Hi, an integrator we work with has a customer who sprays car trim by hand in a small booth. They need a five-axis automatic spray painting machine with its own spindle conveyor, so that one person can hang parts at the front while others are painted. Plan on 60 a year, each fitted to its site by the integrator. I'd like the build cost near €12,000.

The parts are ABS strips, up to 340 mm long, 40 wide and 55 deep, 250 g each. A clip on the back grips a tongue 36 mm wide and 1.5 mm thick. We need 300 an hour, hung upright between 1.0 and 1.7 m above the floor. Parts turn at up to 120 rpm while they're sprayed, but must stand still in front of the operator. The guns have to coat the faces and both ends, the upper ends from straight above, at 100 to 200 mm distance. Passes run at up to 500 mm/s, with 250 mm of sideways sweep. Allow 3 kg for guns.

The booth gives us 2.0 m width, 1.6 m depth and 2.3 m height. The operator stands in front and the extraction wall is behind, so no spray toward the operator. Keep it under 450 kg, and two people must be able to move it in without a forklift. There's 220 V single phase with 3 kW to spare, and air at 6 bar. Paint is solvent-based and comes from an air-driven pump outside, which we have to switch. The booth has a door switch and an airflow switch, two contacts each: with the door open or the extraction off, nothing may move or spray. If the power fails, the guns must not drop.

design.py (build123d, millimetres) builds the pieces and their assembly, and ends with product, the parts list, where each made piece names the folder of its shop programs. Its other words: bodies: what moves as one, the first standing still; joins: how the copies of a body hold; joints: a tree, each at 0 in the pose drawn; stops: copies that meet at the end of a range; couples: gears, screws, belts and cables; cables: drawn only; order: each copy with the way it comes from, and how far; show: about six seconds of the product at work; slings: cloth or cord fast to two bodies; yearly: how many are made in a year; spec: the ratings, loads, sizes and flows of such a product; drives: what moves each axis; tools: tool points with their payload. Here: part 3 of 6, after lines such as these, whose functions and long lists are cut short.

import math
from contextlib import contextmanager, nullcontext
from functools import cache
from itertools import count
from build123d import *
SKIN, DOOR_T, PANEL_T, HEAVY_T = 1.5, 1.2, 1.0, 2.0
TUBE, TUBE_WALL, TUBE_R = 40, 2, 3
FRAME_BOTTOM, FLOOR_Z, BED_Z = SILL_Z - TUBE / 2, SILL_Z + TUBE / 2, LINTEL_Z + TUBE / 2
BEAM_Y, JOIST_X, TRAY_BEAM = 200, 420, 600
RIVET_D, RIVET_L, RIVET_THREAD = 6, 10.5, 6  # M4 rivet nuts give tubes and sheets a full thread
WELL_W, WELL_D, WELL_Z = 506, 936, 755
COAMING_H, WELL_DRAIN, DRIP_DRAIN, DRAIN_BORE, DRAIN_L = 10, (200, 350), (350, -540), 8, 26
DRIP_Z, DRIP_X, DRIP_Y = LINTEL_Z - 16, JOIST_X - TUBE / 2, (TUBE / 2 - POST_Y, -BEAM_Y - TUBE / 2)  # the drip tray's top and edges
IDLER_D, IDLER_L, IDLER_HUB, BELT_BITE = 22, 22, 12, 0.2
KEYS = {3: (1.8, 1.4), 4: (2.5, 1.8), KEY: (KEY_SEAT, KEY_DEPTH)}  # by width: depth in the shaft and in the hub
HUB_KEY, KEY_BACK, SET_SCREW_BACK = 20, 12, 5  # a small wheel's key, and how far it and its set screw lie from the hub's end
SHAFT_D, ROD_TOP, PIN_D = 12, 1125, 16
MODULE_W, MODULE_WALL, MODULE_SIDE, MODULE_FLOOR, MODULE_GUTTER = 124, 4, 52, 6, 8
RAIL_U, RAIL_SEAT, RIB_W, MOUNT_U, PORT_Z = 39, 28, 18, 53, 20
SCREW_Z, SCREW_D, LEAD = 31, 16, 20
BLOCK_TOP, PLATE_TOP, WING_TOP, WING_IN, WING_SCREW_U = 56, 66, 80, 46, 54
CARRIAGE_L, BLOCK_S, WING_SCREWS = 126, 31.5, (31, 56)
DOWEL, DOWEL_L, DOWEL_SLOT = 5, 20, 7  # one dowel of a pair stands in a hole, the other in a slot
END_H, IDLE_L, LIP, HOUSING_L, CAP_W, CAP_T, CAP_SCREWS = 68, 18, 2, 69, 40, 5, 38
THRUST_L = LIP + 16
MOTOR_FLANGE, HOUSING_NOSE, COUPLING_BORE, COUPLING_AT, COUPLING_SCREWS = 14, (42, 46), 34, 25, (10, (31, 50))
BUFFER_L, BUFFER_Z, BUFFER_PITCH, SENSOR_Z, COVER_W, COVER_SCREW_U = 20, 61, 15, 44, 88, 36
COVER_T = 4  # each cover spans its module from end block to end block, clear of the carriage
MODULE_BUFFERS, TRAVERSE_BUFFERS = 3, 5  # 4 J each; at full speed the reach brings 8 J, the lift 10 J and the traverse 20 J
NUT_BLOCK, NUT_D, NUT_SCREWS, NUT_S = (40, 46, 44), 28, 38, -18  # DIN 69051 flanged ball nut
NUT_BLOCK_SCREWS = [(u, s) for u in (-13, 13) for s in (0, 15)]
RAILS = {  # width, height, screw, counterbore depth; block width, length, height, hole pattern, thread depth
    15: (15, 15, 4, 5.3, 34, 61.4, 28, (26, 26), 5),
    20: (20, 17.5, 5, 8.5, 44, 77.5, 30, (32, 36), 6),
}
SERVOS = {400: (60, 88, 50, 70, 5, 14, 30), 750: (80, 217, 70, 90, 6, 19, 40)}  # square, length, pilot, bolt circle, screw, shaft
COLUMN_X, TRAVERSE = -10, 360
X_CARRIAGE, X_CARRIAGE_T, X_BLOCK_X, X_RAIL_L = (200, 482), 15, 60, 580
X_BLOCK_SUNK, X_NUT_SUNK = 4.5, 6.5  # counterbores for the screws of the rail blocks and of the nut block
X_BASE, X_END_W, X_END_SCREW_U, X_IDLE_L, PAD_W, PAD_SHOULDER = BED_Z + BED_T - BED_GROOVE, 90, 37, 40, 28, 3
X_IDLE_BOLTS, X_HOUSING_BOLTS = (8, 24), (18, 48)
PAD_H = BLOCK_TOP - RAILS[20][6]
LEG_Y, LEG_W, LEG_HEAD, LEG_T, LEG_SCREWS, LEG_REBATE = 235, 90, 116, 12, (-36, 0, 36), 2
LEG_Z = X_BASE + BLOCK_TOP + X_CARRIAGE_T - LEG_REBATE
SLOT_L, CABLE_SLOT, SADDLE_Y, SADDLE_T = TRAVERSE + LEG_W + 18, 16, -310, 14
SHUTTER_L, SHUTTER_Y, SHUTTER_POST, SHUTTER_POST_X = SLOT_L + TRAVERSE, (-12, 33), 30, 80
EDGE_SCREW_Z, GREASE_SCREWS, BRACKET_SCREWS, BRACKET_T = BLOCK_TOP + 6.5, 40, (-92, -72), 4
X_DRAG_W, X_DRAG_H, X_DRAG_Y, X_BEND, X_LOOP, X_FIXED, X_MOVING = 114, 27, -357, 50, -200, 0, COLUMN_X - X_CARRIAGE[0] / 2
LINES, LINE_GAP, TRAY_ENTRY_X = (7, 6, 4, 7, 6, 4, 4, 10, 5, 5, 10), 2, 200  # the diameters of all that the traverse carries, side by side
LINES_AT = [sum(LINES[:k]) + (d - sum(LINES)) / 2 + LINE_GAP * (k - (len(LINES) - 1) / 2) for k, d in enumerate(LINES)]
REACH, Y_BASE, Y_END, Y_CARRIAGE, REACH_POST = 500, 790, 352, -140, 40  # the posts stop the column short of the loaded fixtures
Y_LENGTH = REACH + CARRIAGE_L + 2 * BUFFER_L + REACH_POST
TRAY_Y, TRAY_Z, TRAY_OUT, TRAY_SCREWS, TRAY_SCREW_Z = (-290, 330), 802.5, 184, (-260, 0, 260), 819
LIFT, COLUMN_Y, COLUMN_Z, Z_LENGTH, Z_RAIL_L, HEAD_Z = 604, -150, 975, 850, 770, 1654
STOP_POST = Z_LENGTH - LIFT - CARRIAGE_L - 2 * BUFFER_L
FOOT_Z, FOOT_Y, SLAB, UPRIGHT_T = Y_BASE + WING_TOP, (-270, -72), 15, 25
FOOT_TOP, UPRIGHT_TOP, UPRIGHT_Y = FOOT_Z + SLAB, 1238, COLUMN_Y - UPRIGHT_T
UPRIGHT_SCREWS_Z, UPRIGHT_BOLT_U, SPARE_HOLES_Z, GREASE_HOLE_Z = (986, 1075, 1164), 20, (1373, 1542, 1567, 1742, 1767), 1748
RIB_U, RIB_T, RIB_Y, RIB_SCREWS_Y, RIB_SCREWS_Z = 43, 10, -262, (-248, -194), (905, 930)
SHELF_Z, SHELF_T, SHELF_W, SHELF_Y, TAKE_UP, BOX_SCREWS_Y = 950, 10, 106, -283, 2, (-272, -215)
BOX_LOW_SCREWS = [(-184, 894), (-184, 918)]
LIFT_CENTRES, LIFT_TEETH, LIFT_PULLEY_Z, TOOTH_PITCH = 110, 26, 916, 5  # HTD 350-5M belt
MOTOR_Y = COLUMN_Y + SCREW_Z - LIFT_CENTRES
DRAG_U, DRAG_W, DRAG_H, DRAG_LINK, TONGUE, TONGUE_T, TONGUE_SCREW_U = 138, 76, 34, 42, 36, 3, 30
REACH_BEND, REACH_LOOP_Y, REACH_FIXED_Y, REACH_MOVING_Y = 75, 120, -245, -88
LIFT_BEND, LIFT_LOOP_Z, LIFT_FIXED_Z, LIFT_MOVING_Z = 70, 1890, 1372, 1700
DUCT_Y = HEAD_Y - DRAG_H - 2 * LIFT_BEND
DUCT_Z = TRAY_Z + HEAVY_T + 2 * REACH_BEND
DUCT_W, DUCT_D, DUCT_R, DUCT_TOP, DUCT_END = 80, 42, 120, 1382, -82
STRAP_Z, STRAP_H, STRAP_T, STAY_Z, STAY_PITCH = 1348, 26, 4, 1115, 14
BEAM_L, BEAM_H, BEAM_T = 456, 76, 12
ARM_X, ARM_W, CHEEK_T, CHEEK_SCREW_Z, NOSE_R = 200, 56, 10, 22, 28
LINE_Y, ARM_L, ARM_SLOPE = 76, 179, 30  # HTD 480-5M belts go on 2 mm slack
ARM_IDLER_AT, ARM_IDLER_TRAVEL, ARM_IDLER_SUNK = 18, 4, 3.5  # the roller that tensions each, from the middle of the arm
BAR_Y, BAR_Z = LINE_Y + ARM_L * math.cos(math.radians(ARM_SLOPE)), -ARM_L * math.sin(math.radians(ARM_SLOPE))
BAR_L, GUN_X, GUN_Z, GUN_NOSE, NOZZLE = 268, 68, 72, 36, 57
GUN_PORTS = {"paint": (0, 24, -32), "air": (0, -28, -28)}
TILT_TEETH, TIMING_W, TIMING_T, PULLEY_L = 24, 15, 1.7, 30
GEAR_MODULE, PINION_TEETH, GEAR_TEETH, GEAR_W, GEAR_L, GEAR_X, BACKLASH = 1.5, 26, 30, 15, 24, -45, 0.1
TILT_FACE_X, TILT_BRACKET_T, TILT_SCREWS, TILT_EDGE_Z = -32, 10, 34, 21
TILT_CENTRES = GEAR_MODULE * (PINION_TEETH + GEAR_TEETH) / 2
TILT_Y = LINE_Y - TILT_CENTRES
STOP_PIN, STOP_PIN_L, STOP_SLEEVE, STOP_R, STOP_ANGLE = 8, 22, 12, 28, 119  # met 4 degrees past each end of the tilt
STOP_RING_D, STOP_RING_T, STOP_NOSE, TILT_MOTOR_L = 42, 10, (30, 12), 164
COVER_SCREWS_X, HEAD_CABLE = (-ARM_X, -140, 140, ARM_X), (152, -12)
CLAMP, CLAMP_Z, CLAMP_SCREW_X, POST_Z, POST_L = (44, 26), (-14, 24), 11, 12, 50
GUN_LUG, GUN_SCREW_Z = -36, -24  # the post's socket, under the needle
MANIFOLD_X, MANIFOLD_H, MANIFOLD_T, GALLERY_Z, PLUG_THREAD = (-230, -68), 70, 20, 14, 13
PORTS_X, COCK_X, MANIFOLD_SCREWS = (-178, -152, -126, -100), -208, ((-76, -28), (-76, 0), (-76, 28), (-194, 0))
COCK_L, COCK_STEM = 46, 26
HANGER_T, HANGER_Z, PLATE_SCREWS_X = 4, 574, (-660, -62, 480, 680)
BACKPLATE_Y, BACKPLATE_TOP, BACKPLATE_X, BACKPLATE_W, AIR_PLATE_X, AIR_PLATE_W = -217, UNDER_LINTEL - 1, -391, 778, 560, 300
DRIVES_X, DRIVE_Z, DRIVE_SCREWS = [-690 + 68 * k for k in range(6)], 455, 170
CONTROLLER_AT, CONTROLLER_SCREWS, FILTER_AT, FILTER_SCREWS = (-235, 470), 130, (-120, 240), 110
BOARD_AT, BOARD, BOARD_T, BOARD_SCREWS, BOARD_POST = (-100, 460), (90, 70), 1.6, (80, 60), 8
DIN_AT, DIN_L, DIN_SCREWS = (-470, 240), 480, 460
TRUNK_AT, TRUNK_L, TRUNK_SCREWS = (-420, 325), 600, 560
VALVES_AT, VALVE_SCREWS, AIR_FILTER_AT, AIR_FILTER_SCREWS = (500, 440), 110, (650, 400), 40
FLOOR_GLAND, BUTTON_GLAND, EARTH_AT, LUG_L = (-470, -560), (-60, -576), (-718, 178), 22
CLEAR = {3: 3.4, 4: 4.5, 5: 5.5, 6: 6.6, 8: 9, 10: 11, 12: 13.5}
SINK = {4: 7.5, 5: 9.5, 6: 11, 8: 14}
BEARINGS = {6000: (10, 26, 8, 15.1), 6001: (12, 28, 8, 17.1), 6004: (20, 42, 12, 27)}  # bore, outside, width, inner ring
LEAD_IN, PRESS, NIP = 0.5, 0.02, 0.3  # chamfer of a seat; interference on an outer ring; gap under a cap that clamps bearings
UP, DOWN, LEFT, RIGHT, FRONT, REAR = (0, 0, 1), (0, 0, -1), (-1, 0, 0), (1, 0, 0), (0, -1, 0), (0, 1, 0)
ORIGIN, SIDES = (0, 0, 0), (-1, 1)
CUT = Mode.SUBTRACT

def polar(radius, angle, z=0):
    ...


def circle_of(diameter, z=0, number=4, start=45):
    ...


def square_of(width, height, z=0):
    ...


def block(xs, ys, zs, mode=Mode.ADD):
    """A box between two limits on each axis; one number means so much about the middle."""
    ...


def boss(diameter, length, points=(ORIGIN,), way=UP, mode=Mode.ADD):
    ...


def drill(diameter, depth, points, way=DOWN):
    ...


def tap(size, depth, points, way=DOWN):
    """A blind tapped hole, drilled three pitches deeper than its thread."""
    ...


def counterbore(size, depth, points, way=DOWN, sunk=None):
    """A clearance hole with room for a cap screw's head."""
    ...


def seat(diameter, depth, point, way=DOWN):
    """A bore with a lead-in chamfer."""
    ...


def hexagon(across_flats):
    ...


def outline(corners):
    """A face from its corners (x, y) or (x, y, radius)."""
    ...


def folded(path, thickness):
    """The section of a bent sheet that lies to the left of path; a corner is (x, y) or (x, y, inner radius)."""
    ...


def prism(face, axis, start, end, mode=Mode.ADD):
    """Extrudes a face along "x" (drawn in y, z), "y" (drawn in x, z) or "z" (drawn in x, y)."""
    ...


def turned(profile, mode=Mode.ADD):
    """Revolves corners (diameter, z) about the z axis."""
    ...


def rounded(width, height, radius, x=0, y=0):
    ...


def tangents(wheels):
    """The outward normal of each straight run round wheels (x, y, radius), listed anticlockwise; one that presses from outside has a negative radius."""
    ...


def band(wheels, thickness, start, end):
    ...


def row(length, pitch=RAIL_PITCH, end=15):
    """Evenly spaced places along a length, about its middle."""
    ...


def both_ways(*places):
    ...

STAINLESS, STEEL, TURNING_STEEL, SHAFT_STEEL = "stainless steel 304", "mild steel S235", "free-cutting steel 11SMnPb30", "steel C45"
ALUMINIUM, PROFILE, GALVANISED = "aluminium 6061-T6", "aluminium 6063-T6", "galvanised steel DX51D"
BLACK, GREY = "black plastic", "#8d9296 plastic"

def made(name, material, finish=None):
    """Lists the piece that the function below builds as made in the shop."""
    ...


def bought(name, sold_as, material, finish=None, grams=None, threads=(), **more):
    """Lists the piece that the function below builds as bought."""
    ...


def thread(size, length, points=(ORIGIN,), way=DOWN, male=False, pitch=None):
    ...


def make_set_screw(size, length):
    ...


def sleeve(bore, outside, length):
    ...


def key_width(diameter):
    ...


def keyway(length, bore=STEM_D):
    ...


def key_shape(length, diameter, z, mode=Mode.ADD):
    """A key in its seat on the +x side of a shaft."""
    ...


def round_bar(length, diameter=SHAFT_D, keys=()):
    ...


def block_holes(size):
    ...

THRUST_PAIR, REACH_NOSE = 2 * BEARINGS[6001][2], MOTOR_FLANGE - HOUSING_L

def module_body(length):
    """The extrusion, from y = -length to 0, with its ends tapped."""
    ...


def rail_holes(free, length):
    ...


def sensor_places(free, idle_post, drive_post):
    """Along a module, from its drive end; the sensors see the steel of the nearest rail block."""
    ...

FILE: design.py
Y_SENSORS, Z_SENSORS = sensor_places(Y_LENGTH, REACH_POST, 0), sensor_places(Z_LENGTH, 0, STOP_POST)


@made("Reach body", PROFILE)
def make_reach_body():
    with BuildPart() as part:
        module_body(Y_LENGTH)
        tap(4, 12, rail_holes(Y_LENGTH, Y_LENGTH))
        drill(CLEAR[5], MODULE_GUTTER, [(u, y - Y_END, 0) for u in both_ways(MOUNT_U) for y in both_ways(LEG_Y)], UP)
        drill(4, MODULE_GUTTER, [(u, SADDLE_Y - Y_END, 0) for u in both_ways(MOUNT_U)], UP)
        drill(8, MODULE_WALL, [(MODULE_W / 2, y, SENSOR_Z) for y in Y_SENSORS], LEFT)
        drill(4, MODULE_WALL, [(MODULE_W / 2, y - Y_END, TRAY_SCREW_Z - Y_BASE) for y in TRAY_SCREWS], LEFT)
    return part.part


@made("Column", PROFILE)
def make_column():
    on_face = lambda heights: [(u, COLUMN_Z - z, 0) for u in both_ways(MOUNT_U) for z in heights]
    with BuildPart() as part:
        module_body(Z_LENGTH)
        tap(4, 12, rail_holes(Z_LENGTH, Z_RAIL_L))
        drill(6, MODULE_GUTTER, on_face(UPRIGHT_SCREWS_Z), UP)
        drill(5, MODULE_GUTTER, on_face([STRAP_Z]), UP)
        drill(CLEAR[5], MODULE_GUTTER, on_face(SPARE_HOLES_Z), UP)
        drill(9, MODULE_FLOOR, [(0, COLUMN_Z - GREASE_HOLE_Z, 0)], UP)
        drill(8, MODULE_WALL, [(MODULE_W / 2, y, SENSOR_Z) for y in Z_SENSORS], LEFT)
    return part.part


def round_screw(diameter, y):
    """Four places on a circle about the ball screw."""
    return [(u, y, SCREW_Z + v) for u, v, _ in circle_of(diameter)]


def buffer_places(number, y):
    return [((k - (number - 1) / 2) * BUFFER_PITCH, y, BUFFER_Z) for k in range(number)]


def end_block(length, bolts_y, toward):
    """From y = 0 to length. With bolts it stands in the bed's groove, else it is screwed to a module's end; toward is the side of the carriage."""
    block(X_END_W if bolts_y else MODULE_W, (0, length), (0, END_H))
    inner, outer = (0, length)[::-toward]
    tap(4, 8, buffer_places(TRAVERSE_BUFFERS if bolts_y else MODULE_BUFFERS, inner), (0, -toward, 0))
    if bolts_y:
        drill(CLEAR[6], END_H, [(u, y, END_H) for u in both_ways(X_END_SCREW_U) for y in bolts_y])
    else:
        counterbore(6, length, [(u, outer, PORT_Z) for u in both_ways(RAIL_U)], (0, toward, 0), length - 10)
        tap(4, 8, [(u, length / 2, END_H) for u in both_ways(COVER_SCREW_U)])


def idle_block(length, bolts_y=()):
    with BuildPart() as part:
        end_block(length, bolts_y, 1)
        seat(BEARINGS[6000][1] - PRESS, 8, (0, length, SCREW_Z), FRONT)
        drill(21, 11, [(0, length, SCREW_Z)], FRONT)
    return part.part


def thrust_block(front, back, bolts_y=()):
    """The bearings go in from the carriage's side, at y = front, and stand a little proud for their cap; a motor sits at y = back."""
    width, height = HOUSING_NOSE
    with BuildPart() as part:
        end_block(back, bolts_y, -1)
        if front:
            block(width, (front, 0), (SCREW_Z - height / 2, SCREW_Z + height / 2))  # the carriage runs over this nose
        seat(BEARINGS[6001][1], THRUST_PAIR - NIP, (0, front, SCREW_Z), REAR)
        drill(23, THRUST_L, [(0, front, SCREW_Z)], REAR)
        tap(4, 12, round_screw(CAP_SCREWS, front), REAR)
        if back - front > THRUST_L:
            drill(COUPLING_BORE, HOUSING_L - THRUST_L, [(0, back, SCREW_Z)], FRONT)
            seat(SERVOS[400][2] + 0.04, 4, (0, back, SCREW_Z), FRONT)
            tap(5, 9, round_screw(SERVOS[400][3], back), FRONT)
            aside, along = COUPLING_SCREWS
            drill(7, END_H - SCREW_Z, [(u, front + y, END_H) for u in both_ways(aside) for y in along])  # a key goes straight down to each clamp screw
    return part.part


@made("Idle block", ALUMINIUM)
def make_idle_block():
    return idle_block(IDLE_L)


@made("Traverse idle block", ALUMINIUM)
def make_traverse_idle_block():
    return idle_block(X_IDLE_L, X_IDLE_BOLTS)


@made("Reach motor housing", ALUMINIUM)
def make_reach_motor_housing():
    return thrust_block(REACH_NOSE, MOTOR_FLANGE)


@made("Traverse motor housing", ALUMINIUM)
def make_traverse_motor_housing():
    return thrust_block(0, HOUSING_L, X_HOUSING_BOLTS)


@made("Lift thrust block", ALUMINIUM)
def make_lift_thrust_block():
    return thrust_block(0, THRUST_L)


@made("Bearing cap", STEEL, "blackened steel")
def make_bearing_cap():
    with BuildPart() as part:
        prism(rounded(CAP_W, CAP_W, 4), "z", 0, CAP_T)
        drill(22, CAP_T, [ORIGIN], UP)
        drill(CLEAR[4], CAP_T, circle_of(CAP_SCREWS), UP)
    return part.part


@made("Nut block", ALUMINIUM)
def make_nut_block():
    width, length, height = NUT_BLOCK
    with BuildPart() as part:
        block(width, length, (BLOCK_TOP - height, BLOCK_TOP))
        seat(NUT_D, length, (0, -length / 2, SCREW_Z), REAR)
        tap(5, 12, round_screw(NUT_SCREWS, -length / 2), REAR)
        tap(5, 9, [(u, s, BLOCK_TOP) for u, s in NUT_BLOCK_SCREWS])
    return part.part


NUT_HOLES = [(u, NUT_S + s) for u, s in NUT_BLOCK_SCREWS]  # in a carriage


def carriage_screws(size, across, along):
    return [(x + u, y + s) for x, y, _ in square_of(2 * across, 2 * along) for u, s, _ in block_holes(size)]


@made("Carriage", ALUMINIUM)
def make_carriage():
    with BuildPart() as part:
        block(MODULE_W, CARRIAGE_L, (BLOCK_TOP, WING_TOP))
        block(2 * WING_IN, CARRIAGE_L, (PLATE_TOP, WING_TOP), CUT)
        counterbore(4, WING_TOP - BLOCK_TOP, [(u, s, WING_TOP) for u, s in carriage_screws(15, RAIL_U, BLOCK_S)], sunk=WING_TOP - PLATE_TOP + 4.5)
        counterbore(5, PLATE_TOP - BLOCK_TOP, [(u, s, PLATE_TOP) for u, s in NUT_HOLES])
        tap(6, 13, [(u, s, WING_TOP) for u in both_ways(WING_SCREW_U) for s in both_ways(*WING_SCREWS)])
        drill(DOWEL - PRESS, WING_TOP - BLOCK_TOP, [(u, 0, WING_TOP) for u in both_ways(WING_SCREW_U)])  # squares what it carries
    return part.part


def parallel_pin(diameter, length):
    with BuildPart() as part:
        turned([(0, 0), (diameter - 1, 0), (diameter, LEAD_IN), (diameter, length - LEAD_IN), (diameter - 1, length), (0, length)])
    return part.part


@bought("Dowel", "ISO2338 5x20", "steel")
def make_dowel():
    return parallel_pin(DOWEL, DOWEL_L)


def dowel_slot(y=0):
    """It points at the other dowel, so it only keeps the piece from turning."""
    return rounded(DOWEL_SLOT, DOWEL + PRESS, (DOWEL + PRESS) / 2, WING_SCREW_U, y)


def cover_screws(free, drive):
    return [(u, y) for u in both_ways(COVER_SCREW_U) for y in (-free - IDLE_L / 2, drive / 2)]


def module_cover(free, drive):
    with BuildPart() as part:
        prism(rounded(COVER_W, free + IDLE_L + drive, 2, 0, (drive - free - IDLE_L) / 2), "z", 0, COVER_T)
        drill(CLEAR[5], COVER_T, [(u, y, 0) for u, y in cover_screws(free, drive)], UP)
    return part.part


@made("Reach cover", ALUMINIUM)
def make_reach_cover():
    return module_cover(Y_LENGTH, MOTOR_FLANGE)


@made("Column cover", ALUMINIUM)
def make_column_cover():
    return module_cover(Z_LENGTH, THRUST_L)


@bought("Buffer", "polyurethane buffer 12 x 20 with M4 stud, 90 Shore A, 4 J at 7 mm", "rubber PU", "black rubber", threads=thread(4, 6, male=True))
def make_buffer():
    with BuildPart() as part:
        turned([(0, -6), (4, -6), (4, 0), (12, 0), (11, BUFFER_L), (0, BUFFER_L)])
    return part.part


def hexagon_post(length):
    with BuildPart() as part:
        prism(hexagon(8), "z", 0, length)
        boss(4, 6, way=DOWN)
        drill(4, 8, [(0, 0, length)])
    return part.part


def post_threads(length):
    return thread(4, 6, male=True) + thread(4, 8, [(0, 0, length)])


@bought("Stop post", f"hexagon spacer M4 x {STOP_POST}, male and female", "steel", "zinc steel", threads=post_threads(STOP_POST))
def make_stop_post():
    return hexagon_post(STOP_POST)


@bought("Reach post", f"hexagon spacer M4 x {REACH_POST}, male and female", "steel", "zinc steel", threads=post_threads(REACH_POST))
def make_reach_post():
    return hexagon_post(REACH_POST)


@bought("Shutter post", f"hexagon spacer M4 x {SHUTTER_POST}, male and female", "steel", "zinc steel", threads=post_threads(SHUTTER_POST))
def make_shutter_post():
    return hexagon_post(SHUTTER_POST)


def sensor(length):
    """Its face is z = 0, and its cable leaves at the top."""
    with BuildPart() as part:
        turned([(0, 0), (8, 0), (8, length - 4), (5, length), (0, length)])
    return part.part


@bought("Short sensor", "inductive sensor M8 x 1, 22 long, 2.5 mm on steel, 24 V PNP", STAINLESS, threads=thread(8, 18, way=UP, male=True, pitch=1.0))
def make_short_sensor():
    return sensor(22)


@bought("Long sensor", "inductive sensor M8 x 1, 76 long, 3 mm on all metals, 24 V PNP", STAINLESS, threads=thread(8, 72, way=UP, male=True, pitch=1.0))
def make_long_sensor():
    return sensor(76)


@made("Rail pad", ALUMINIUM)
def make_rail_pad():
    """It sits in a groove of the bed, and its own groove lines up the rail."""
    with BuildPart() as part:
        block(PAD_W, X_RAIL_L, (0, PAD_H + PAD_SHOULDER))
        block(RAILS[20][0] + 0.05, X_RAIL_L, (PAD_H, PAD_H + PAD_SHOULDER), CUT)
        drill(CLEAR[5], PAD_H, [(0, y, PAD_H) for y in row(X_RAIL_L)])
    return part.part


@made("Traverse carriage", ALUMINIUM)
def make_traverse_carriage():
    top, edge = BLOCK_TOP + X_CARRIAGE_T, X_CARRIAGE[1] / 2
    with BuildPart() as part:
        block(X_CARRIAGE[1], X_CARRIAGE[0], (BLOCK_TOP, top))
        for side in SIDES:
            block((side * (LEG_Y - LEG_T / 2), side * edge), X_CARRIAGE[0], (top - LEG_REBATE, top), CUT)  # squares a leg
        counterbore(5, X_CARRIAGE_T, [(u, s, top) for u, s in carriage_screws(20, BEAM_Y, X_BLOCK_X)], sunk=X_BLOCK_SUNK)
        counterbore(5, X_CARRIAGE_T, [(u, s, top) for u, s in NUT_HOLES], sunk=X_NUT_SUNK)
        tap(4, 7, [(u, s, top - LEG_REBATE) for u in both_ways(LEG_Y) for s in both_ways(SHUTTER_POST_X)])
        drill(CLEAR[6], X_CARRIAGE_T, [(u, s, top) for u in both_ways(LEG_Y) for s in LEG_SCREWS])
        tap(5, 10, [(edge, s, EDGE_SCREW_Z) for s in BRACKET_SCREWS], LEFT)
        tap(5, 10, [(-edge, s, EDGE_SCREW_Z) for s in both_ways(GREASE_SCREWS / 2)], RIGHT)
    return part.part


X_RUN_Z = DRIP_Z + X_DRAG_H / 2  # the middle of the lower run of the traverse's drag chain
BRACKET_TOP = X_RUN_Z + 2 * X_BEND - X_DRAG_H / 2


@made("Drag bracket", STAINLESS)
def make_drag_bracket():
    """On the traverse carriage's front edge, it draws the drag chain; x counts from the carriage's middle."""
    edge, start, under = -X_CARRIAGE[1] / 2, X_MOVING - COLUMN_X, BRACKET_TOP - BRACKET_T
    with BuildPart() as part:
        prism(folded([(X_DRAG_Y - X_DRAG_W / 2, under), (edge, under), (edge, LEG_Z)], BRACKET_T), "x", start, start + TONGUE)
        drill(CLEAR[5], BRACKET_T, [(x, edge, X_BASE + EDGE_SCREW_Z) for x in BRACKET_SCREWS], FRONT)
        drill(4, BRACKET_T, [(start + TONGUE / 2, X_DRAG_Y + u, BRACKET_TOP) for u in both_ways(TONGUE_SCREW_U)])
    return part.part


@bought("Grease block", "progressive grease distributor with one nipple and five outlets for 4 mm tube", "aluminium", grams=90)
def make_grease_block():
    """Feeds the traverse's four blocks and its nut; the nipple is reached with the rear panel off."""
    with BuildPart() as part:
        block(GREASE_SCREWS + 16, (-6, 18), (0, 18))
        boss(6.5, 12, [(0, 6, 18)])
        drill(CLEAR[5], 18, [(x, 0, 0) for x in both_ways(GREASE_SCREWS / 2)], UP)
    return part.part


@made("Leg", ALUMINIUM)
def make_leg():
    """Narrow where it passes the well's slot, and wide under the reach module."""
    height, neck, flare = Y_BASE - LEG_Z, WELL_Z + COAMING_H + 2 - LEG_Z, (LEG_HEAD - LEG_W) / 2
    half = [(LEG_W / 2, 0), (LEG_W / 2, neck, 11), (LEG_HEAD / 2, neck + flare, 2), (LEG_HEAD / 2, height)]
    with BuildPart() as part:
        prism(outline(half + [(-x, *rest) for x, *rest in half[::-1]]), "y", -LEG_T / 2, LEG_T / 2)
        tap(6, 19, [(x, 0, 0) for x in LEG_SCREWS], UP)
        tap(5, 9, [(x, 0, height) for x in both_ways(MOUNT_U)])
    return part.part


@bought("Cable saddle", "split strain relief bar 116 mm with a rubber insert for each line", "PA6", BLACK, 25)
def make_cable_saddle():
    with BuildPart() as part:
        block(2 * MOUNT_U + 10, 14, (0, SADDLE_T))
        for d, u in zip(LINES, LINES_AT):
            drill(d, 14, [(u, -7, SADDLE_T / 2)], REAR)
        drill(CLEAR[4], SADDLE_T, [(x, 0, 0) for x in both_ways(MOUNT_U)], UP)
    return part.part


@made("Shutter", STAINLESS)
def make_shutter():
    """It runs with a leg under the well's slot, and keeps fingers and paint out; y counts outward from the leg's middle."""
    inner, outer = SHUTTER_Y
    with BuildPart() as part:
        prism(folded([(outer, -12), (outer, SKIN), (inner, SKIN)], SKIN), "x", -SHUTTER_L / 2, SHUTTER_L / 2)
        block(LEG_W + 2, (inner, LEG_T / 2 + CABLE_SLOT), (0, SKIN), CUT)
        drill(CLEAR[4], SKIN, [(x, 0, 0) for x in both_ways(SHUTTER_POST_X)], UP)
    return part.part


@made("Chain tray", STAINLESS)
def make_chain_tray():
    """x counts from the middle of the column, z from the tray's underside."""
    with BuildPart() as part:
        prism(folded([(MODULE_W / 2, 24), (MODULE_W / 2, 0), (TRAY_OUT, 0), (TRAY_OUT, 12)], HEAVY_T), "y", *TRAY_Y)
        drill(CLEAR[4], HEAVY_T, [(MODULE_W / 2, y, TRAY_SCREW_Z - TRAY_Z) for y in TRAY_SCREWS], RIGHT)
        drill(4, HEAVY_T, [(DRAG_U + u, REACH_FIXED_Y - TONGUE / 2, 0) for u in both_ways(TONGUE_SCREW_U)], UP)
    return part.part

# ---------------------------------------------------------------- column foot and lift drive: x counts from the column's middle


@made("Column foot", ALUMINIUM)
def make_column_foot():
    with BuildPart() as part:
        block(MODULE_W, FOOT_Y, (0, SLAB))
        counterbore(6, SLAB, [(u, Y_CARRIAGE + s, SLAB) for u in both_ways(WING_SCREW_U) for s in both_ways(WING_SCREWS[1])])
        counterbore(8, SLAB, [(u, COLUMN_Y - UPRIGHT_T / 2, 0) for u in both_ways(UPRIGHT_BOLT_U)], UP)
        drill(DOWEL + PRESS, SLAB, [(-WING_SCREW_U, Y_CARRIAGE, SLAB)])
        prism(dowel_slot(Y_CARRIAGE), "z", 0, SLAB, CUT)
        counterbore(5, SLAB, [(u, y, 0) for u in both_ways(RIB_U) for y in RIB_SCREWS_Y], UP)
    return part.part


@made("Upright", ALUMINIUM)
def make_upright():
    """y = 0 is its front, and z counts from the foot."""
    with BuildPart() as part:
        block(MODULE_W, (0, UPRIGHT_T), (0, UPRIGHT_TOP - FOOT_TOP))
        prism(rounded(54, 28, 8, 0, LIFT_PULLEY_Z + 9 - FOOT_TOP), "y", 0, UPRIGHT_T, CUT)  # for the belt
        counterbore(6, UPRIGHT_T, [(u, 0, z - FOOT_TOP) for u in both_ways(MOUNT_U) for z in UPRIGHT_SCREWS_Z], REAR, 3)
        counterbore(5, UPRIGHT_T, [(u, UPRIGHT_T, z - FOOT_TOP) for u in both_ways(RIB_U) for z in RIB_SCREWS_Z], FRONT)
        tap(5, 14, [(MOUNT_U, 0, STAY_Z + z - FOOT_TOP) for z in both_ways(STAY_PITCH / 2)], REAR)
        tap(8, 20, [(u, UPRIGHT_T / 2, 0) for u in both_ways(UPRIGHT_BOLT_U)], UP)
    return part.part


@made("Foot rib", ALUMINIUM)
def make_foot_rib():
    with BuildPart() as part:
        block(RIB_T, (RIB_Y, UPRIGHT_Y), (0, SHELF_Z - FOOT_TOP))
        tap(5, 12, [(0, y, 0) for y in RIB_SCREWS_Y], UP)
        tap(5, 13, [(0, y, SHELF_Z - FOOT_TOP) for y in RIB_SCREWS_Y])
        tap(5, 12, [(0, UPRIGHT_Y, z - FOOT_TOP) for z in RIB_SCREWS_Z], FRONT)
        drill(4, RIB_T, [(RIB_T / 2, y, z - FOOT_TOP) for y, z in BOX_LOW_SCREWS], LEFT)
    return part.part


@made("Motor shelf", ALUMINIUM)
def make_motor_shelf():
    """It slides on the ribs with the motor, to tension the belt."""
    with BuildPart() as part:
        block(SHELF_W, (SHELF_Y, UPRIGHT_Y - TAKE_UP), (0, SHELF_T))
        seat(SERVOS[750][2] + 0.04, SHELF_T, (0, MOTOR_Y, SHELF_T))
        drill(6, SHELF_T, [(x, MOTOR_Y + y, z) for x, y, z in circle_of(SERVOS[750][3], SHELF_T)])
        for u, y in [(u, y) for u in both_ways(RIB_U) for y in RIB_SCREWS_Y]:
            for width, floor in ((CLEAR[5], 0), (SINK[5], SHELF_T - 5.5)):
                prism(rounded(width, width + 2 * TAKE_UP, width / 2, u, y), "z", floor, SHELF_T, CUT)
        for side, way in ((-1, RIGHT), (1, LEFT)):
            tap(4, 8, [(side * SHELF_W / 2, y, SHELF_T / 2) for y in BOX_SCREWS_Y], way)
    return part.part


BELT_BOX = [(SHELF_Y - 2, SHELF_Z + SHELF_T + 2 - FOOT_TOP), (SHELF_Y - 2, 32), (FOOT_Y[0] + 3, 1)]


@made("Belt box front", STAINLESS)
def make_belt_box_front():
    with BuildPart() as part:
        prism(folded(BELT_BOX, SKIN), "x", -SHELF_W / 2, SHELF_W / 2)
    return part.part


@made("Belt box side", STAINLESS)
def make_belt_box_side():
    with BuildPart() as part:
        prism(outline([*BELT_BOX, (UPRIGHT_Y - 0.5, 1), (UPRIGHT_Y - 0.5, BELT_BOX[0][1])]), "x", 0, SKIN)
        drill(CLEAR[4], SKIN, [(0, y, SHELF_Z + SHELF_T / 2 - FOOT_TOP) for y in BOX_SCREWS_Y], RIGHT)
        drill(CLEAR[4], SKIN, [(0, y, z - FOOT_TOP) for y, z in BOX_LOW_SCREWS], RIGHT)
    return part.part


BOX_SPACER = (SHELF_W - RIB_T) / 2 - RIB_U


@bought("Box spacer", "weld-on spacer 4.5 x 9 x 5", STAINLESS)
def make_box_spacer():
    return sleeve(CLEAR[4], 9, BOX_SPACER)


def tip_radius(teeth):
    return teeth * TOOTH_PITCH / math.pi / 2 - 0.57


def keyed_bore(bore, length, hub_radius):
    """The bore of a small wheel, with a set screw over its key."""
    drill(bore, length, [ORIGIN], UP)
    keyway(length, bore)
    drill(5, hub_radius, [(hub_radius, 0, length - SET_SCREW_BACK)], LEFT)


def hub_thread(bore, length, hub_radius):
    return thread(5, hub_radius - bore / 2 - KEYS[key_width(bore)][1], [(hub_radius, 0, length - SET_SCREW_BACK)], LEFT)


def timing_pulley(teeth, bore, flange=2.5):
    """HTD pulley from z = 0, its hub on top."""
    radius = tip_radius(teeth)
    with BuildPart() as part:
        boss(2 * radius, TIMING_W + 1, [(0, 0, 1)])
        drill(3.2, TIMING_W + 1, circle_of(2 * radius - 1.1, 1, teeth, 0), UP)
        boss(2 * (radius + flange), 1, [ORIGIN, (0, 0, TIMING_W + 2)])
        boss(2 * radius - 5, PULLEY_L - TIMING_W - 3, [(0, 0, TIMING_W + 3)])
        keyed_bore(bore, PULLEY_L, radius - 2.5)
    return part.part


def pulley_thread(teeth, bore):
    return hub_thread(bore, PULLEY_L, tip_radius(teeth) - 2.5)


def timing_belt(teeth, centres, *idler):
    with BuildPart() as part:
        band([(0, 0, tip_radius(teeth)), (centres, 0, tip_radius(teeth)), *idler], TIMING_T, 1.5, 1.5 + TIMING_W)
    return part.part


@bought("Lift motor pulley", "timing pulley HTD 5M, 26 teeth, 15 wide, bore 19 with keyway", "aluminium", threads=pulley_thread(LIFT_TEETH, 19))
def make_lift_motor_pulley():
    return timing_pulley(LIFT_TEETH, 19)


@bought("Lift screw pulley", "timing pulley HTD 5M, 26 teeth, 15 wide, bore 10 with keyway", "aluminium", threads=pulley_thread(LIFT_TEETH, 10))
def make_lift_screw_pulley():
    return timing_pulley(LIFT_TEETH, 10)


@bought("Lift belt", "timing belt HTD 350-5M, 5 mm pitch, 15 wide", "rubber CR", "black rubber")
def make_lift_belt():
    return timing_belt(LIFT_TEETH, LIFT_CENTRES)


# ---------------------------------------------------------------- duct and drag chains

DUCT_PATH = [(DUCT_Y - HEAVY_T, DUCT_TOP), (DUCT_Y - HEAVY_T, DUCT_Z - HEAVY_T, DUCT_R), (DUCT_END, DUCT_Z - HEAVY_T)]


@made("Duct front", STAINLESS)
def make_duct_front():
    with BuildPart() as part:
        prism(folded([(y, z - DUCT_Z, *r) for y, z, *r in DUCT_PATH], HEAVY_T), "x", -DUCT_W / 2, DUCT_W / 2)
        drill(4, HEAVY_T, [(u, DUCT_Y, LIFT_FIXED_Z - TONGUE / 2 - DUCT_Z) for u in both_ways(TONGUE_SCREW_U)], FRONT)
        drill(4, HEAVY_T, [(u, REACH_MOVING_Y - TONGUE / 2, 0) for u in both_ways(TONGUE_SCREW_U)])
    return part.part


@made("Duct side", STAINLESS)
def make_duct_side():
    with BuildPart() as part:
        prism(folded([(DUCT_PATH[0][0], DUCT_TOP - DUCT_Z), (DUCT_PATH[1][0], -HEAVY_T, DUCT_R + HEAVY_T - DUCT_D), (DUCT_END, -HEAVY_T)], DUCT_D), "x", 0, SKIN)
    return part.part


def duct_bracket(start, face_y, screws):
    side = DRAG_U - DUCT_W / 2 - SKIN
    with BuildPart() as part:
        prism(folded([(side, DUCT_Y + 12), (side, face_y), (start, face_y)], STRAP_T), "z", -STRAP_H / 2, STRAP_H / 2)
        drill(CLEAR[5], STRAP_T, [(u, face_y, z) for u, z in screws], FRONT)
    return part.part


@made("Duct strap", STAINLESS)
def make_duct_strap():
    return duct_bracket(-MODULE_W / 2, COLUMN_Y, [(u, 0) for u in both_ways(MOUNT_U)])


@made("Duct stay", STAINLESS)
def make_duct_stay():
    return duct_bracket(MOUNT_U - 9, UPRIGHT_Y, [(MOUNT_U, z) for z in both_ways(STAY_PITCH / 2)])


def drag_chain(radius, lower, upper, upper_tongue, width=DRAG_W, height=DRAG_H):
    """The bend is about the x axis; the runs point to -y, each ending in a tongue with two holes."""

    def along(s):
        if s < lower:
            return Pos(0, s - lower, -radius)
        turn = min((s - lower) / radius, math.pi)
        return Rot(math.degrees(turn), 0, 0) * Pos(0, s - lower - turn * radius, -radius)

    def course(depth):
        r = radius + depth / 2
        return folded([(-lower, -r), (r, -r, r - depth), (r, r, r - depth), (-upper, r)], depth)

    length = lower + math.pi * radius + upper
    links = [along(s + length / 2) for s in row(length, DRAG_LINK, 20)]
    with BuildPart() as part:
        prism(course(height), "x", -width / 2, width / 2)
        prism(course(height - 8), "x", 7 - width / 2, width / 2 - 7, CUT)
        with Locations(*links):
            Box(width - 30, 16, height + 6, mode=CUT)
        with Locations(*[link * Pos(side * width / 2, 0, 0) * Rot(0, 90, 0) for link in links for side in SIDES]):
            Cylinder(7, 3, mode=CUT)
        for end, face, way in ((-lower, -radius - height / 2, 1), (-upper, radius + upper_tongue * height / 2, -upper_tongue)):
            block(width, (end - TONGUE, end), (face, face + way * TONGUE_T))
            drill(CLEAR[4], TONGUE_T, [(u, end - TONGUE / 2, face) for u in both_ways(TONGUE_SCREW_U)], (0, 0, way))
    return part.part


@bought("Traverse drag chain", "drag chain 19 x 100, bend radius 50, with end brackets and strain relief combs", "PA6", BLACK, 700, flexible=True)
def make_traverse_drag_chain():
    return drag_chain(X_BEND, X_FIXED - X_LOOP, X_MOVING - X_LOOP, -1, X_DRAG_W, X_DRAG_H)


@bought("Reach drag chain", "drag chain 26 x 62, bend radius 75, with end brackets", "PA6", BLACK, 900, flexible=True)
def make_reach_drag_chain():
    return drag_chain(REACH_BEND, REACH_LOOP_Y - REACH_FIXED_Y, REACH_LOOP_Y - REACH_MOVING_Y, -1)


@bought("Lift drag chain", "drag chain 26 x 62, bend radius 70, with end brackets", "PA6", BLACK, 1050, flexible=True)
def make_lift_drag_chain():
    return drag_chain(LIFT_BEND, LIFT_LOOP_Z - LIFT_MOVING_Z, LIFT_LOOP_Z - LIFT_FIXED_Z, 1)


# ---------------------------------------------------------------- head

CHEEKS_X = [side * ARM_X + end * (ARM_W - CHEEK_T) / 2 for side in SIDES for end in SIDES]
TILT_BRACKET_X = TILT_FACE_X - TILT_BRACKET_T / 2
HEAD_TONGUE_Z = LIFT_MOVING_Z - TONGUE / 2 - HEAD_Z


@made("Beam plate", ALUMINIUM)
def make_beam_plate():
    with BuildPart() as part:
        block(BEAM_L, (0, BEAM_T), BEAM_H)
        drill(CLEAR[6], BEAM_T, [(u, 0, z) for u in both_ways(WING_SCREW_U) for z in both_ways(WING_SCREWS[0])], REAR)
        drill(DOWEL + PRESS, BEAM_T, [(-WING_SCREW_U, 0, 0)], REAR)
        prism(dowel_slot(), "y", 0, BEAM_T, CUT)
        counterbore(4, BEAM_T, [(x, 0, z) for x in CHEEKS_X for z in both_ways(CHEEK_SCREW_Z)], REAR)
        counterbore(4, BEAM_T, [(TILT_BRACKET_X, 0, z) for z in both_ways(TILT_EDGE_Z)], REAR)
        drill(5, BEAM_T, [(x, 0, z) for x, z in MANIFOLD_SCREWS], REAR)
        drill(4, BEAM_T, [(DRAG_U + u, 0, HEAD_TONGUE_Z) for u in both_ways(TONGUE_SCREW_U)], REAR)
        drill(15, BEAM_T, [(HEAD_CABLE[0], 0, HEAD_CABLE[1])], REAR)
        for side, way in ((-1, UP), (1, DOWN)):
            tap(4, 9, [(x, BEAM_T / 2, side * BEAM_H / 2) for x in COVER_SCREWS_X], way)
    return part.part


def arm_path(start, play=0):
    """Round an arm's cheek from the beam, clockwise: corners with their radii."""
    root, nose = BEAM_H / 2 + play, NOSE_R + play
    under, over = tangents([(LINE_Y, 0, root), (BAR_Y, BAR_Z, nose)])
    side = lambda normal, z: (BAR_Y + (nose - (z - BAR_Z) * math.sin(math.radians(normal))) / math.cos(math.radians(normal)), z)
    half = (over - under) % 360 / 4
    tips = [Vector(BAR_Y, BAR_Z) + Vector(polar(nose / math.cos(math.radians(half)), under + k * half)) for k in (3, 1)]
    return [(start, root), (*side(over, root), root), *[(p.X, p.Y, nose) for p in tips], (*side(under, -root), 14 - play), (start, -root)]


STOP_PINS = [(LINE_Y + x, y) for x, y, _ in (polar(STOP_R, angle) for angle in both_ways(STOP_ANGLE))]
ARM_IDLER = Pos(LINE_Y, 0) * Rot(0, 0, -ARM_SLOPE) * Pos(ARM_L / 2, ARM_IDLER_AT)


def cheek(seat_z, way, pins=()):
    """Drawn flat: x runs back from the carriage, y is up."""
    with BuildPart() as part:
        prism(outline(arm_path(BEAM_T)), "z", 0, CHEEK_T)
        for x, y in ((LINE_Y, 0), (BAR_Y, BAR_Z)):
            seat(BEARINGS[6001][1] - PRESS, BEARINGS[6001][2], (x, y, seat_z), way)
            drill(24, CHEEK_T, [(x, y, seat_z)], way)
        for x, y in pins:
            drill(STOP_PIN - PRESS, CHEEK_T, [(x, y, CHEEK_T)])
        if not pins:
            for width, depth in ((CLEAR[6], CHEEK_T), (12, ARM_IDLER_SUNK)):
                prism(ARM_IDLER * rounded(width, width + 2 * ARM_IDLER_TRAVEL, width / 2), "z", 0, depth, CUT)  # tensions the belt
        tap(4, 14, [(BEAM_T, y, CHEEK_T / 2) for y in both_ways(CHEEK_SCREW_Z)], RIGHT)
    return part.part


@made("Left cheek", ALUMINIUM)
def make_left_cheek():
    return cheek(CHEEK_T, DOWN)


@made("Right cheek", ALUMINIUM)
def make_right_cheek():
    return cheek(0, UP, STOP_PINS)


@bought("Stop pin", "ISO2338 8x22", STAINLESS)
def make_stop_pin():
    return parallel_pin(STOP_PIN, STOP_PIN_L)


@bought("Stop sleeve", "polyurethane sleeve 7.7 x 12 x 11, 90 Shore A", "rubber PU", "#d9a21b plastic")
def make_stop_sleeve():
    return sleeve(STOP_PIN - 0.3, STOP_SLEEVE, STOP_PIN_L - CHEEK_T - 1)


@made("Stop ring", STEEL, "blackened steel")
def make_stop_ring():
    """On the hub of a line shaft's pulley, where a screw pins it; its nose meets the stop sleeves."""
    reach, width = STOP_NOSE
    with BuildPart() as part:
        boss(STOP_RING_D, STOP_RING_T)
        prism(outline([(0, -width / 2), (reach, -width / 2, 1), (reach, width / 2, 1), (0, width / 2)]), "z", 0, STOP_RING_T)
        drill(round(2 * tip_radius(TILT_TEETH) - 4.8, 1), STOP_RING_T, [ORIGIN], UP)
        drill(6, reach, [(reach, 0, STOP_RING_T / 2)], LEFT)
    return part.part


@bought("Dog screw", "set screw ISO 4028 M6 x 16 with full dog point", "steel", "blackened steel", threads=thread(6, 13, [(0, 0, 3)], UP, True))
def make_dog_screw():
    with BuildPart() as part:
        turned([(0, 0), (4, 0), (4, 3), (6, 3), (6, 16), (0, 16)])
        prism(hexagon(3), "z", 12.5, 16, CUT)
    return part.part


@made("Arm cover", STAINLESS)
def make_arm_cover():
    path = arm_path(0.5)
    path[4] = (*path[4][:2], path[4][2] - PANEL_T)
    with BuildPart() as part:
        prism(folded(path, PANEL_T), "x", -ARM_W / 2, ARM_W / 2)
        drill(CLEAR[4], BEAM_H + 2 * PANEL_T, [(0, BEAM_T / 2, BEAM_H / 2 + PANEL_T)])
    return part.part


@made("Beam cover", STAINLESS)
def make_beam_cover():
    """The upper half; a second one, turned over, is welded to it along the back."""
    half, rear = ARM_X - ARM_W / 2 - 0.5, LINE_Y + 28
    with BuildPart() as part:
        prism(folded([(0.5, BEAM_H / 2), (rear, BEAM_H / 2), (rear, 0)], PANEL_T), "x", -half, half)
        drill(CLEAR[4], PANEL_T, [(x, BEAM_T / 2, BEAM_H / 2 + PANEL_T) for x in COVER_SCREWS_X[1:3]])
    return part.part


@made("Tilt bracket", ALUMINIUM)
def make_tilt_bracket():
    """Drawn flat about the motor's axis, like the cheeks; it bears the line shaft beside its gear."""
    with BuildPart() as part:
        block((BEAM_T - TILT_Y, TILT_CENTRES + 20), 56, (0, TILT_BRACKET_T))
        seat(26.04, 3, (0, 0, TILT_BRACKET_T))
        drill(18, TILT_BRACKET_T, [ORIGIN], UP)
        counterbore(4, TILT_BRACKET_T, circle_of(TILT_SCREWS), UP)
        seat(BEARINGS[6001][1] - PRESS, BEARINGS[6001][2], (TILT_CENTRES, 0, TILT_BRACKET_T))
        drill(24, TILT_BRACKET_T, [(TILT_CENTRES, 0, 0)], UP)
        tap(4, 14, [(BEAM_T - TILT_Y, y, TILT_BRACKET_T / 2) for y in both_ways(TILT_EDGE_Z)], RIGHT)
    return part.part


TILT_DRIVE = "servo gear motor 100 W 0.32 N m 3000 rpm with multi-turn absolute encoder, 24 V brake 0.3 N m and size 42 planetary gearbox 50:1, sealed"


@bought("Tilt gear motor", TILT_DRIVE, "aluminium", "black paint", 1050, thread(4, 9, circle_of(TILT_SCREWS)))
def make_tilt_gear_motor():
    with BuildPart() as part:
        boss(42, 48, way=DOWN)
        prism(rounded(42, 42, 4), "z", -62, -48)
        prism(rounded(40, 40, 6), "z", -TILT_MOTOR_L, -62)
        boss(26, 2)
        drill(10.1, 22, [(0, 0, 2)])
        drill(4, 9, circle_of(TILT_SCREWS))
    return part.part


@bought("Tilt output", TILT_DRIVE, "steel")
def make_tilt_output():
    with BuildPart() as part:
        turned([(0, -20), (10, -20), (10, 36.5), (9, 37), (0, 37)])
        key_shape(HUB_KEY, 10, TILT_FACE_X - GEAR_X + GEAR_L - KEY_BACK, CUT)
    return part.part


GEAR_HUB_R = 15


def spur_gear(teeth, bore, phase):
    """20 degree involute teeth from z = 0, the hub on top; the first tooth stands phase pitches from +x."""
    radius, pressure = GEAR_MODULE * teeth / 2, math.radians(20)
    base, root, tip = radius * math.cos(pressure), radius - 1.25 * GEAR_MODULE, radius + GEAR_MODULE
    involute = lambda r: math.tan(math.acos(base / r)) - math.acos(base / r)
    half = lambda r: math.degrees(math.pi / 2 / teeth - BACKLASH / 4 / radius + involute(radius) - involute(r))
    levels, edges = [base + (tip - base) * (k / 4) ** 2 for k in range(5)], []
    for k in range(teeth):
        middle = (k + phase) * 360 / teeth
        rising, falling = ([polar(r, middle + side * half(r)) for r in levels] for side in SIDES)
        feet = [polar(root, angle) for angle in (middle - half(base), middle + half(base), middle + 360 / teeth - half(base))]
        edges += [Edge.make_line(feet[0], rising[0]), Edge.make_spline(rising), Edge.make_line(rising[-1], falling[-1]),
                  Edge.make_spline(falling[::-1]), Edge.make_line(falling[0], feet[1]), Edge.make_line(*feet[1:])]
    with BuildPart() as part:
        prism(Face(Wire(edges)), "z", 0, GEAR_W)
        boss(2 * GEAR_HUB_R, GEAR_L)
        keyed_bore(bore, GEAR_L, GEAR_HUB_R)
    return part.part


@bought("Tilt pinion", "spur gear module 1.5, 26 teeth, 15 wide, bore 10 with keyway", SHAFT_STEEL, "blackened steel", threads=hub_thread(10, GEAR_L, GEAR_HUB_R))
def make_tilt_pinion():
    return spur_gear(PINION_TEETH, 10, 0)


@bought("Tilt gear", "spur gear module 1.5, 30 teeth, 15 wide, bore 12 with keyway", SHAFT_STEEL, "blackened steel", threads=hub_thread(SHAFT_D, GEAR_L, GEAR_HUB_R))
def make_tilt_gear():
    return spur_gear(GEAR_TEETH, SHAFT_D, 0.5)


@bought("Tilt pulley", "timing pulley HTD 5M, 24 teeth, 15 wide, bore 12 with keyway", "aluminium", threads=pulley_thread(TILT_TEETH, SHAFT_D))
def make_tilt_pulley():
    return timing_pulley(TILT_TEETH, SHAFT_D)


@bought("Bar pulley", "timing pulley HTD 5M without flanges, 24 teeth, 15 wide, bore 12 with keyway", "aluminium", threads=pulley_thread(TILT_TEETH, SHAFT_D))
def make_bar_pulley():
    """The slack belt slips over it from the side."""
    return timing_pulley(TILT_TEETH, SHAFT_D, -2.5)


@bought("Arm belt", "timing belt HTD 480-5M, 5 mm pitch, 15 wide, steel cords", "TPU", "black rubber")
def make_arm_belt():
    return timing_belt(TILT_TEETH, ARM_L, (ARM_L / 2, ARM_IDLER_AT, -IDLER_D / 2 - TIMING_T))


ARM_SPACER = (ARM_W - 2 * CHEEK_T - PULLEY_L) / 2


@made("Arm spacer", TURNING_STEEL, "zinc steel")
def make_arm_spacer():
    return sleeve(SHAFT_D + 0.2, 16, ARM_SPACER)


@made("Line shaft", STAINLESS)
def make_line_shaft():
    return round_bar(BEAM_L, keys=[BEAM_L / 2 + x - KEY_BACK + PULLEY_L / 2 for x in both_ways(ARM_X)] + [BEAM_L / 2 + GEAR_X - GEAR_L + KEY_BACK])


@made("Gun bar", STAINLESS)
def make_gun_bar():
    return round_bar(BAR_L, keys=[(BAR_L + PULLEY_L) / 2 - KEY_BACK])


@bought("Gun post", "parallel pin ISO 2338, 12 m6 x 50", STAINLESS)
def make_gun_post():
    return round_bar(POST_L)


@made("Gun clamp", ALUMINIUM)
def make_gun_clamp():
    with BuildPart() as part:
        block(*CLAMP, CLAMP_Z)
        drill(SHAFT_D + 0.03, CLAMP[0], [(-CLAMP[0] / 2, 0, 0)], RIGHT)
        seat(SHAFT_D - 0.03, CLAMP_Z[1] - POST_Z, (0, 0, CLAMP_Z[1]))
        drill(6, -CLAMP_Z[0], [(x, 0, CLAMP_Z[0]) for x in both_ways(CLAMP_SCREW_X)], UP)
    return part.part


GUN = "automatic air spray gun, 1.4 mm nozzle, G1/4 paint and air, opened by its spray air, 120 l/min at 3 bar, 7 bar at most"


@bought("Spray gun", GUN, "aluminium", "black paint", 640, thread(6, 10, [(-16, 0, GUN_SCREW_Z)], RIGHT) + thread(24, 8, [(0, GUN_NOSE, 0)], REAR, True, 1.0))
def make_spray_gun():
    """It sprays along +y; the post ends in a blind socket under the needle."""
    with BuildPart() as part:
        prism(rounded(32, 40, 5), "y", -16, GUN_NOSE)
        boss(24, 8, [(0, GUN_NOSE, 0)], REAR)
        boss(36, 24, [(0, -16, 0)], FRONT)  # trigger piston
        boss(18, 16, [(0, -40, 0)], FRONT)  # needle stop
        boss(15, 17, [(16, -4, 8)], RIGHT)  # fan valve
        boss(11, 12, GUN_PORTS.values())  # hose fittings
        block(32, 22, (GUN_LUG, -14))
        drill(SHAFT_D + 0.1, POST_Z + POST_L - GUN_Z - GUN_LUG, [(0, 0, GUN_LUG)], UP)
        drill(6, 16, [(-16, 0, GUN_SCREW_Z)], RIGHT)
    return part.part


@bought("Air cap", GUN, STAINLESS, "chrome", threads=thread(24, 9, [(0, GUN_NOSE, 0)], REAR, pitch=1.0))
def make_air_cap():
    with BuildPart() as part:
        revolve(Pos(0, GUN_NOSE) * outline([(0, 9), (12, 9), (12, 0), (15.5, 0), (15.5, 14), (12, 18), (4, 19), (2, 21), (0.7, 21), (0.7, 12), (0, 12)]), Axis.Y)
        for side in SIDES:
            prism(Pos(0, GUN_NOSE) * outline([(side * 6, 17), (side * 12, 17), (side * 12, 26), (side * 9.5, 26)]), "z", -3, 3)  # fan horns
    return part.part


@made("Manifold", ALUMINIUM)
def make_manifold():
    """The upper gallery shares out the paint, the lower one the air."""
    galleries = both_ways(GALLERY_Z)
    with BuildPart() as part:
        block(MANIFOLD_X, (-MANIFOLD_T, 0), MANIFOLD_H)
        for x, way in zip(MANIFOLD_X, (RIGHT, LEFT)):
            drill(8.5, (MANIFOLD_X[1] - MANIFOLD_X[0]) / 2, [(x, -MANIFOLD_T / 2, z) for z in galleries], way)
            drill(10, PLUG_THREAD, [(x, -MANIFOLD_T / 2, z) for z in galleries], way)
        drill(8, MANIFOLD_T / 2, [(x, -MANIFOLD_T, z) for x in (*PORTS_X, COCK_X) for z in galleries], REAR)
        drill(CLEAR[5], MANIFOLD_T, [(x, 0, z) for x, z in MANIFOLD_SCREWS], FRONT)
    return part.part


@bought("Gallery plug", "ISO4026 M10x10", STAINLESS)
def make_gallery_plug():
    """Set in solvent-proof thread sealant."""
    return make_set_screw(10, 10)


PORT = thread(8, 5.5, male=True, pitch=1.0)
COCK = "mini ball valve M8 x 1, 5 mm bore, PTFE and FKM seals, with 10 mm push-in end"


@bought("Hose fitting", "push-in fitting M8 x 1 for 6 mm hose, FKM seals", "brass", "chrome", threads=PORT)
def make_hose_fitting():
    with BuildPart() as part:
        turned([(0, -5.5), (8, -5.5), (8, 0), (11, 0), (11, 14), (9, 14), (9, 16), (0, 16)])
        prism(hexagon(12), "z", 0, 6)
        drill(4, 21.5, [(0, 0, 16)])
        drill(6.2, 12, [(0, 0, 16)])
    return part.part


@bought("Cock", COCK, "brass", "chrome", threads=PORT)
def make_cock():
    with BuildPart() as part:
        turned([(0, -5.5), (8, -5.5), (8, 0), (14, 0), (14, COCK_L), (0, COCK_L)])
        prism(hexagon(15), "z", 0, COCK_STEM + 8)
        drill(5, COCK_L + 5.5, [(0, 0, COCK_L)])
        drill(10.2, 10, [(0, 0, COCK_L)])
        drill(8.06, 12, [(0, 7.5, COCK_STEM)], FRONT)
    return part.part


@bought("Cock lever", COCK, "brass", "#b4281e paint", 8)
def make_cock_lever():
    """Open, it lies along the cock; it turns clear of the manifold."""
    with BuildPart() as part:
        boss(8, 16, [(0, -4.5, COCK_STEM)], REAR)
        block(8, (11.5, 18), (COCK_STEM - 14, COCK_STEM + 22))
        drill(5, 10, [(0, 0, COCK_STEM + 5)])
    return part.part


# ---------------------------------------------------------------- control gear: z = 0 is the face of the backplate


def upright_pair(centre, pitch):
    return [(centre[0], centre[1] + z) for z in both_ways(pitch / 2)]


def level_pair(centre, pitch):
    return [(centre[0] + x, centre[1]) for x in both_ways(pitch / 2)]


def mounting_plate(middle, width, holes):
    """x counts from the machine's middle, y from the hangers' front, z from the floor sheet."""
    base = FLOOR_Z + PANEL_T
    screws = [x for x in PLATE_SCREWS_X if abs(x - middle) < width / 2]
    prism(folded([(-HEAVY_T, BACKPLATE_TOP - base), (-HEAVY_T, 0), (TUBE, 0)], HEAVY_T), "x", middle - width / 2, middle + width / 2)
    drill(CLEAR[5], HEAVY_T, [(x, 0, HANGER_Z - base) for x in screws], FRONT)
    drill(CLEAR[5], HEAVY_T, [(x, -BEAM_Y - BACKPLATE_Y, 0) for x in screws], UP)
    for size, places in holes.items():
        drill(size, HEAVY_T, [(x, 0, z - base) for x, z in places], FRONT)


DRIVE_HOLES = [p for x in DRIVES_X for p in upright_pair((x, DRIVE_Z), DRIVE_SCREWS)]
BOARD_HOLES = [(BOARD_AT[0] + x, BOARD_AT[1] + z) for x, z, _ in square_of(*BOARD_SCREWS)]


@made("Backplate", GALVANISED)
def make_backplate():
    with BuildPart() as part:
        mounting_plate(BACKPLATE_X, BACKPLATE_W, {CLEAR[3]: BOARD_HOLES, RIVET_D: [EARTH_AT] + DRIVE_HOLES + upright_pair(CONTROLLER_AT, CONTROLLER_SCREWS) + upright_pair(FILTER_AT, FILTER_SCREWS)
                                                  + level_pair(DIN_AT, DIN_SCREWS) + level_pair(TRUNK_AT, TRUNK_SCREWS)})
    return part.part


@made("Air plate", GALVANISED)
def make_air_plate():
    with BuildPart() as part:
        mounting_plate(AIR_PLATE_X, AIR_PLATE_W, {RIVET_D: level_pair(VALVES_AT, VALVE_SCREWS) + level_pair((AIR_FILTER_AT[0], AIR_FILTER_AT[1] + 45), AIR_FILTER_SCREWS)})
    return part.part


def flanged_case(width, depth, screws):
    """A case on a foot with a hole above and below it."""
    block(width, screws + 12, (0, 2))
    prism(rounded(width, screws - 16, 2), "z", 2, depth)
    drill(CLEAR[4], 2, [(0, y, 0) for y in both_ways(screws / 2)], UP)


def servo_drive(width):
    with BuildPart() as part:
        flanged_case(width, 140, DRIVE_SCREWS)
        for y, height in ((-42, 56), (12, 32)):
            block((3 - width / 2, -4), (y - height / 2, y + height / 2), (140, 152))  # mains and motor plugs
        for y in (-50, -16, 22):
            block((3, 15), (y - 11, y + 11), (140, 147))  # encoder, bus and I/O sockets
        block(width - 10, (48, 66), (139, 140), CUT)
        for z in row(110, 10):
            block((width / 2 - 3, width / 2), 130, (z + 62, z + 67), CUT)
    return part.part


@bought("Servo drive 400", "servo drive 400 W 220 V, 2.8 A rated, 9 A peak, two-channel safe torque off", "PC-ABS V0", "#3a3d42 plastic", 900)
def make_servo_drive_400():
    return servo_drive(44)


@bought("Servo drive 750", "servo drive 750 W 220 V, 5.5 A rated, 17 A peak, two-channel safe torque off", "PC-ABS V0", "#3a3d42 plastic", 1200)
def make_servo_drive_750():
    return servo_drive(54)


@bought("Servo drive 100", "servo drive 100 W 220 V, 1.6 A rated, 5 A peak, two-channel safe torque off", "PC-ABS V0", "#3a3d42 plastic", 800)
def make_servo_drive_100():
    return servo_drive(40)


@bought("Motion controller", "six-axis motion controller with PLC, 24 V 10 W", "steel", "#2f5d8a paint", 700)
def make_motion_controller():
    with BuildPart() as part:
        flanged_case(140, 42, CONTROLLER_SCREWS)
        for y in both_ways(44):
            block(120, (y - 6, y + 6), (42, 54))
        for x in row(150, 21):
            block((x - 7, x + 7), 16, (42, 48))
    return part.part


@bought("Mains filter", "mains filter 250 V 20 A", "steel", "zinc steel", 450)
def make_mains_filter():
    with BuildPart() as part:
        flanged_case(56, 44, FILTER_SCREWS)
    return part.part


DIN_SECTION = [(-17.5, 6.5), (-13.5, 6.5), (-13.5, 0), (13.5, 0), (13.5, 6.5), (17.5, 6.5), (17.5, 7.5), (12.5, 7.5), (12.5, 1), (-12.5, 1), (-12.5, 7.5), (-17.5, 7.5)]


@bought("DIN rail", "top hat rail EN 60715, 35 x 7.5 x 480", "steel", "zinc steel")
def make_din_rail():
    with BuildPart() as part:
        prism(outline(DIN_SECTION), "x", -DIN_L / 2, DIN_L / 2)
        drill(CLEAR[4], 1, [(x, 0, 0) for x in both_ways(DIN_SCREWS / 2)], UP)
    return part.part


def rail_device(width, height, depth, poles):
    """A case that clips on the top hat rail, with a row of terminals above and below."""
    with BuildPart() as part:
        block(width, height, (3, depth - 16))
        block(width, 45, (depth - 16, depth))
        block(width, 30, (3, 6.5), CUT)
        block(width, 35, (6.5, 7.5), CUT)
        drill(5, 6, [((k + 0.5) * width / poles - width / 2, y, depth - 16) for k in range(poles) for y in both_ways(height / 2 - 8)])
    return part.part


@bought("Breaker", "circuit breaker 2 poles 230 V C20 with a 30 mA residual current trip for drives, rail clip", "PA6 V0", "white plastic", 220)
def make_breaker():
    return rail_device(36, 84, 76, 2)


@bought("Contactor", "contactor 230 V 25 A with mirror contact, 24 V coil, rail clip", "PA6 V0", GREY, 380)
def make_contactor():
    return rail_device(45, 80, 92, 4)


@bought("Safety relay", "two-channel safety relay 24 V with feedback loop and delayed contacts, rail clip", "PA6 V0", "#e2b714 plastic", 190)
def make_safety_relay():
    return rail_device(23, 99, 112, 3)


@bought("Power supply", "power supply 230 V to 24 V 5 A with fuse, rail clip", "aluminium", grams=600)
def make_power_supply():
    return rail_device(40, 110, 116, 4)


@bought("Terminals", "terminal block 20 ways 32 A with earth bar, rail clip", "PA6 V0", GREY, 260)
def make_terminals():
    return rail_device(130, 66, 48, 20)
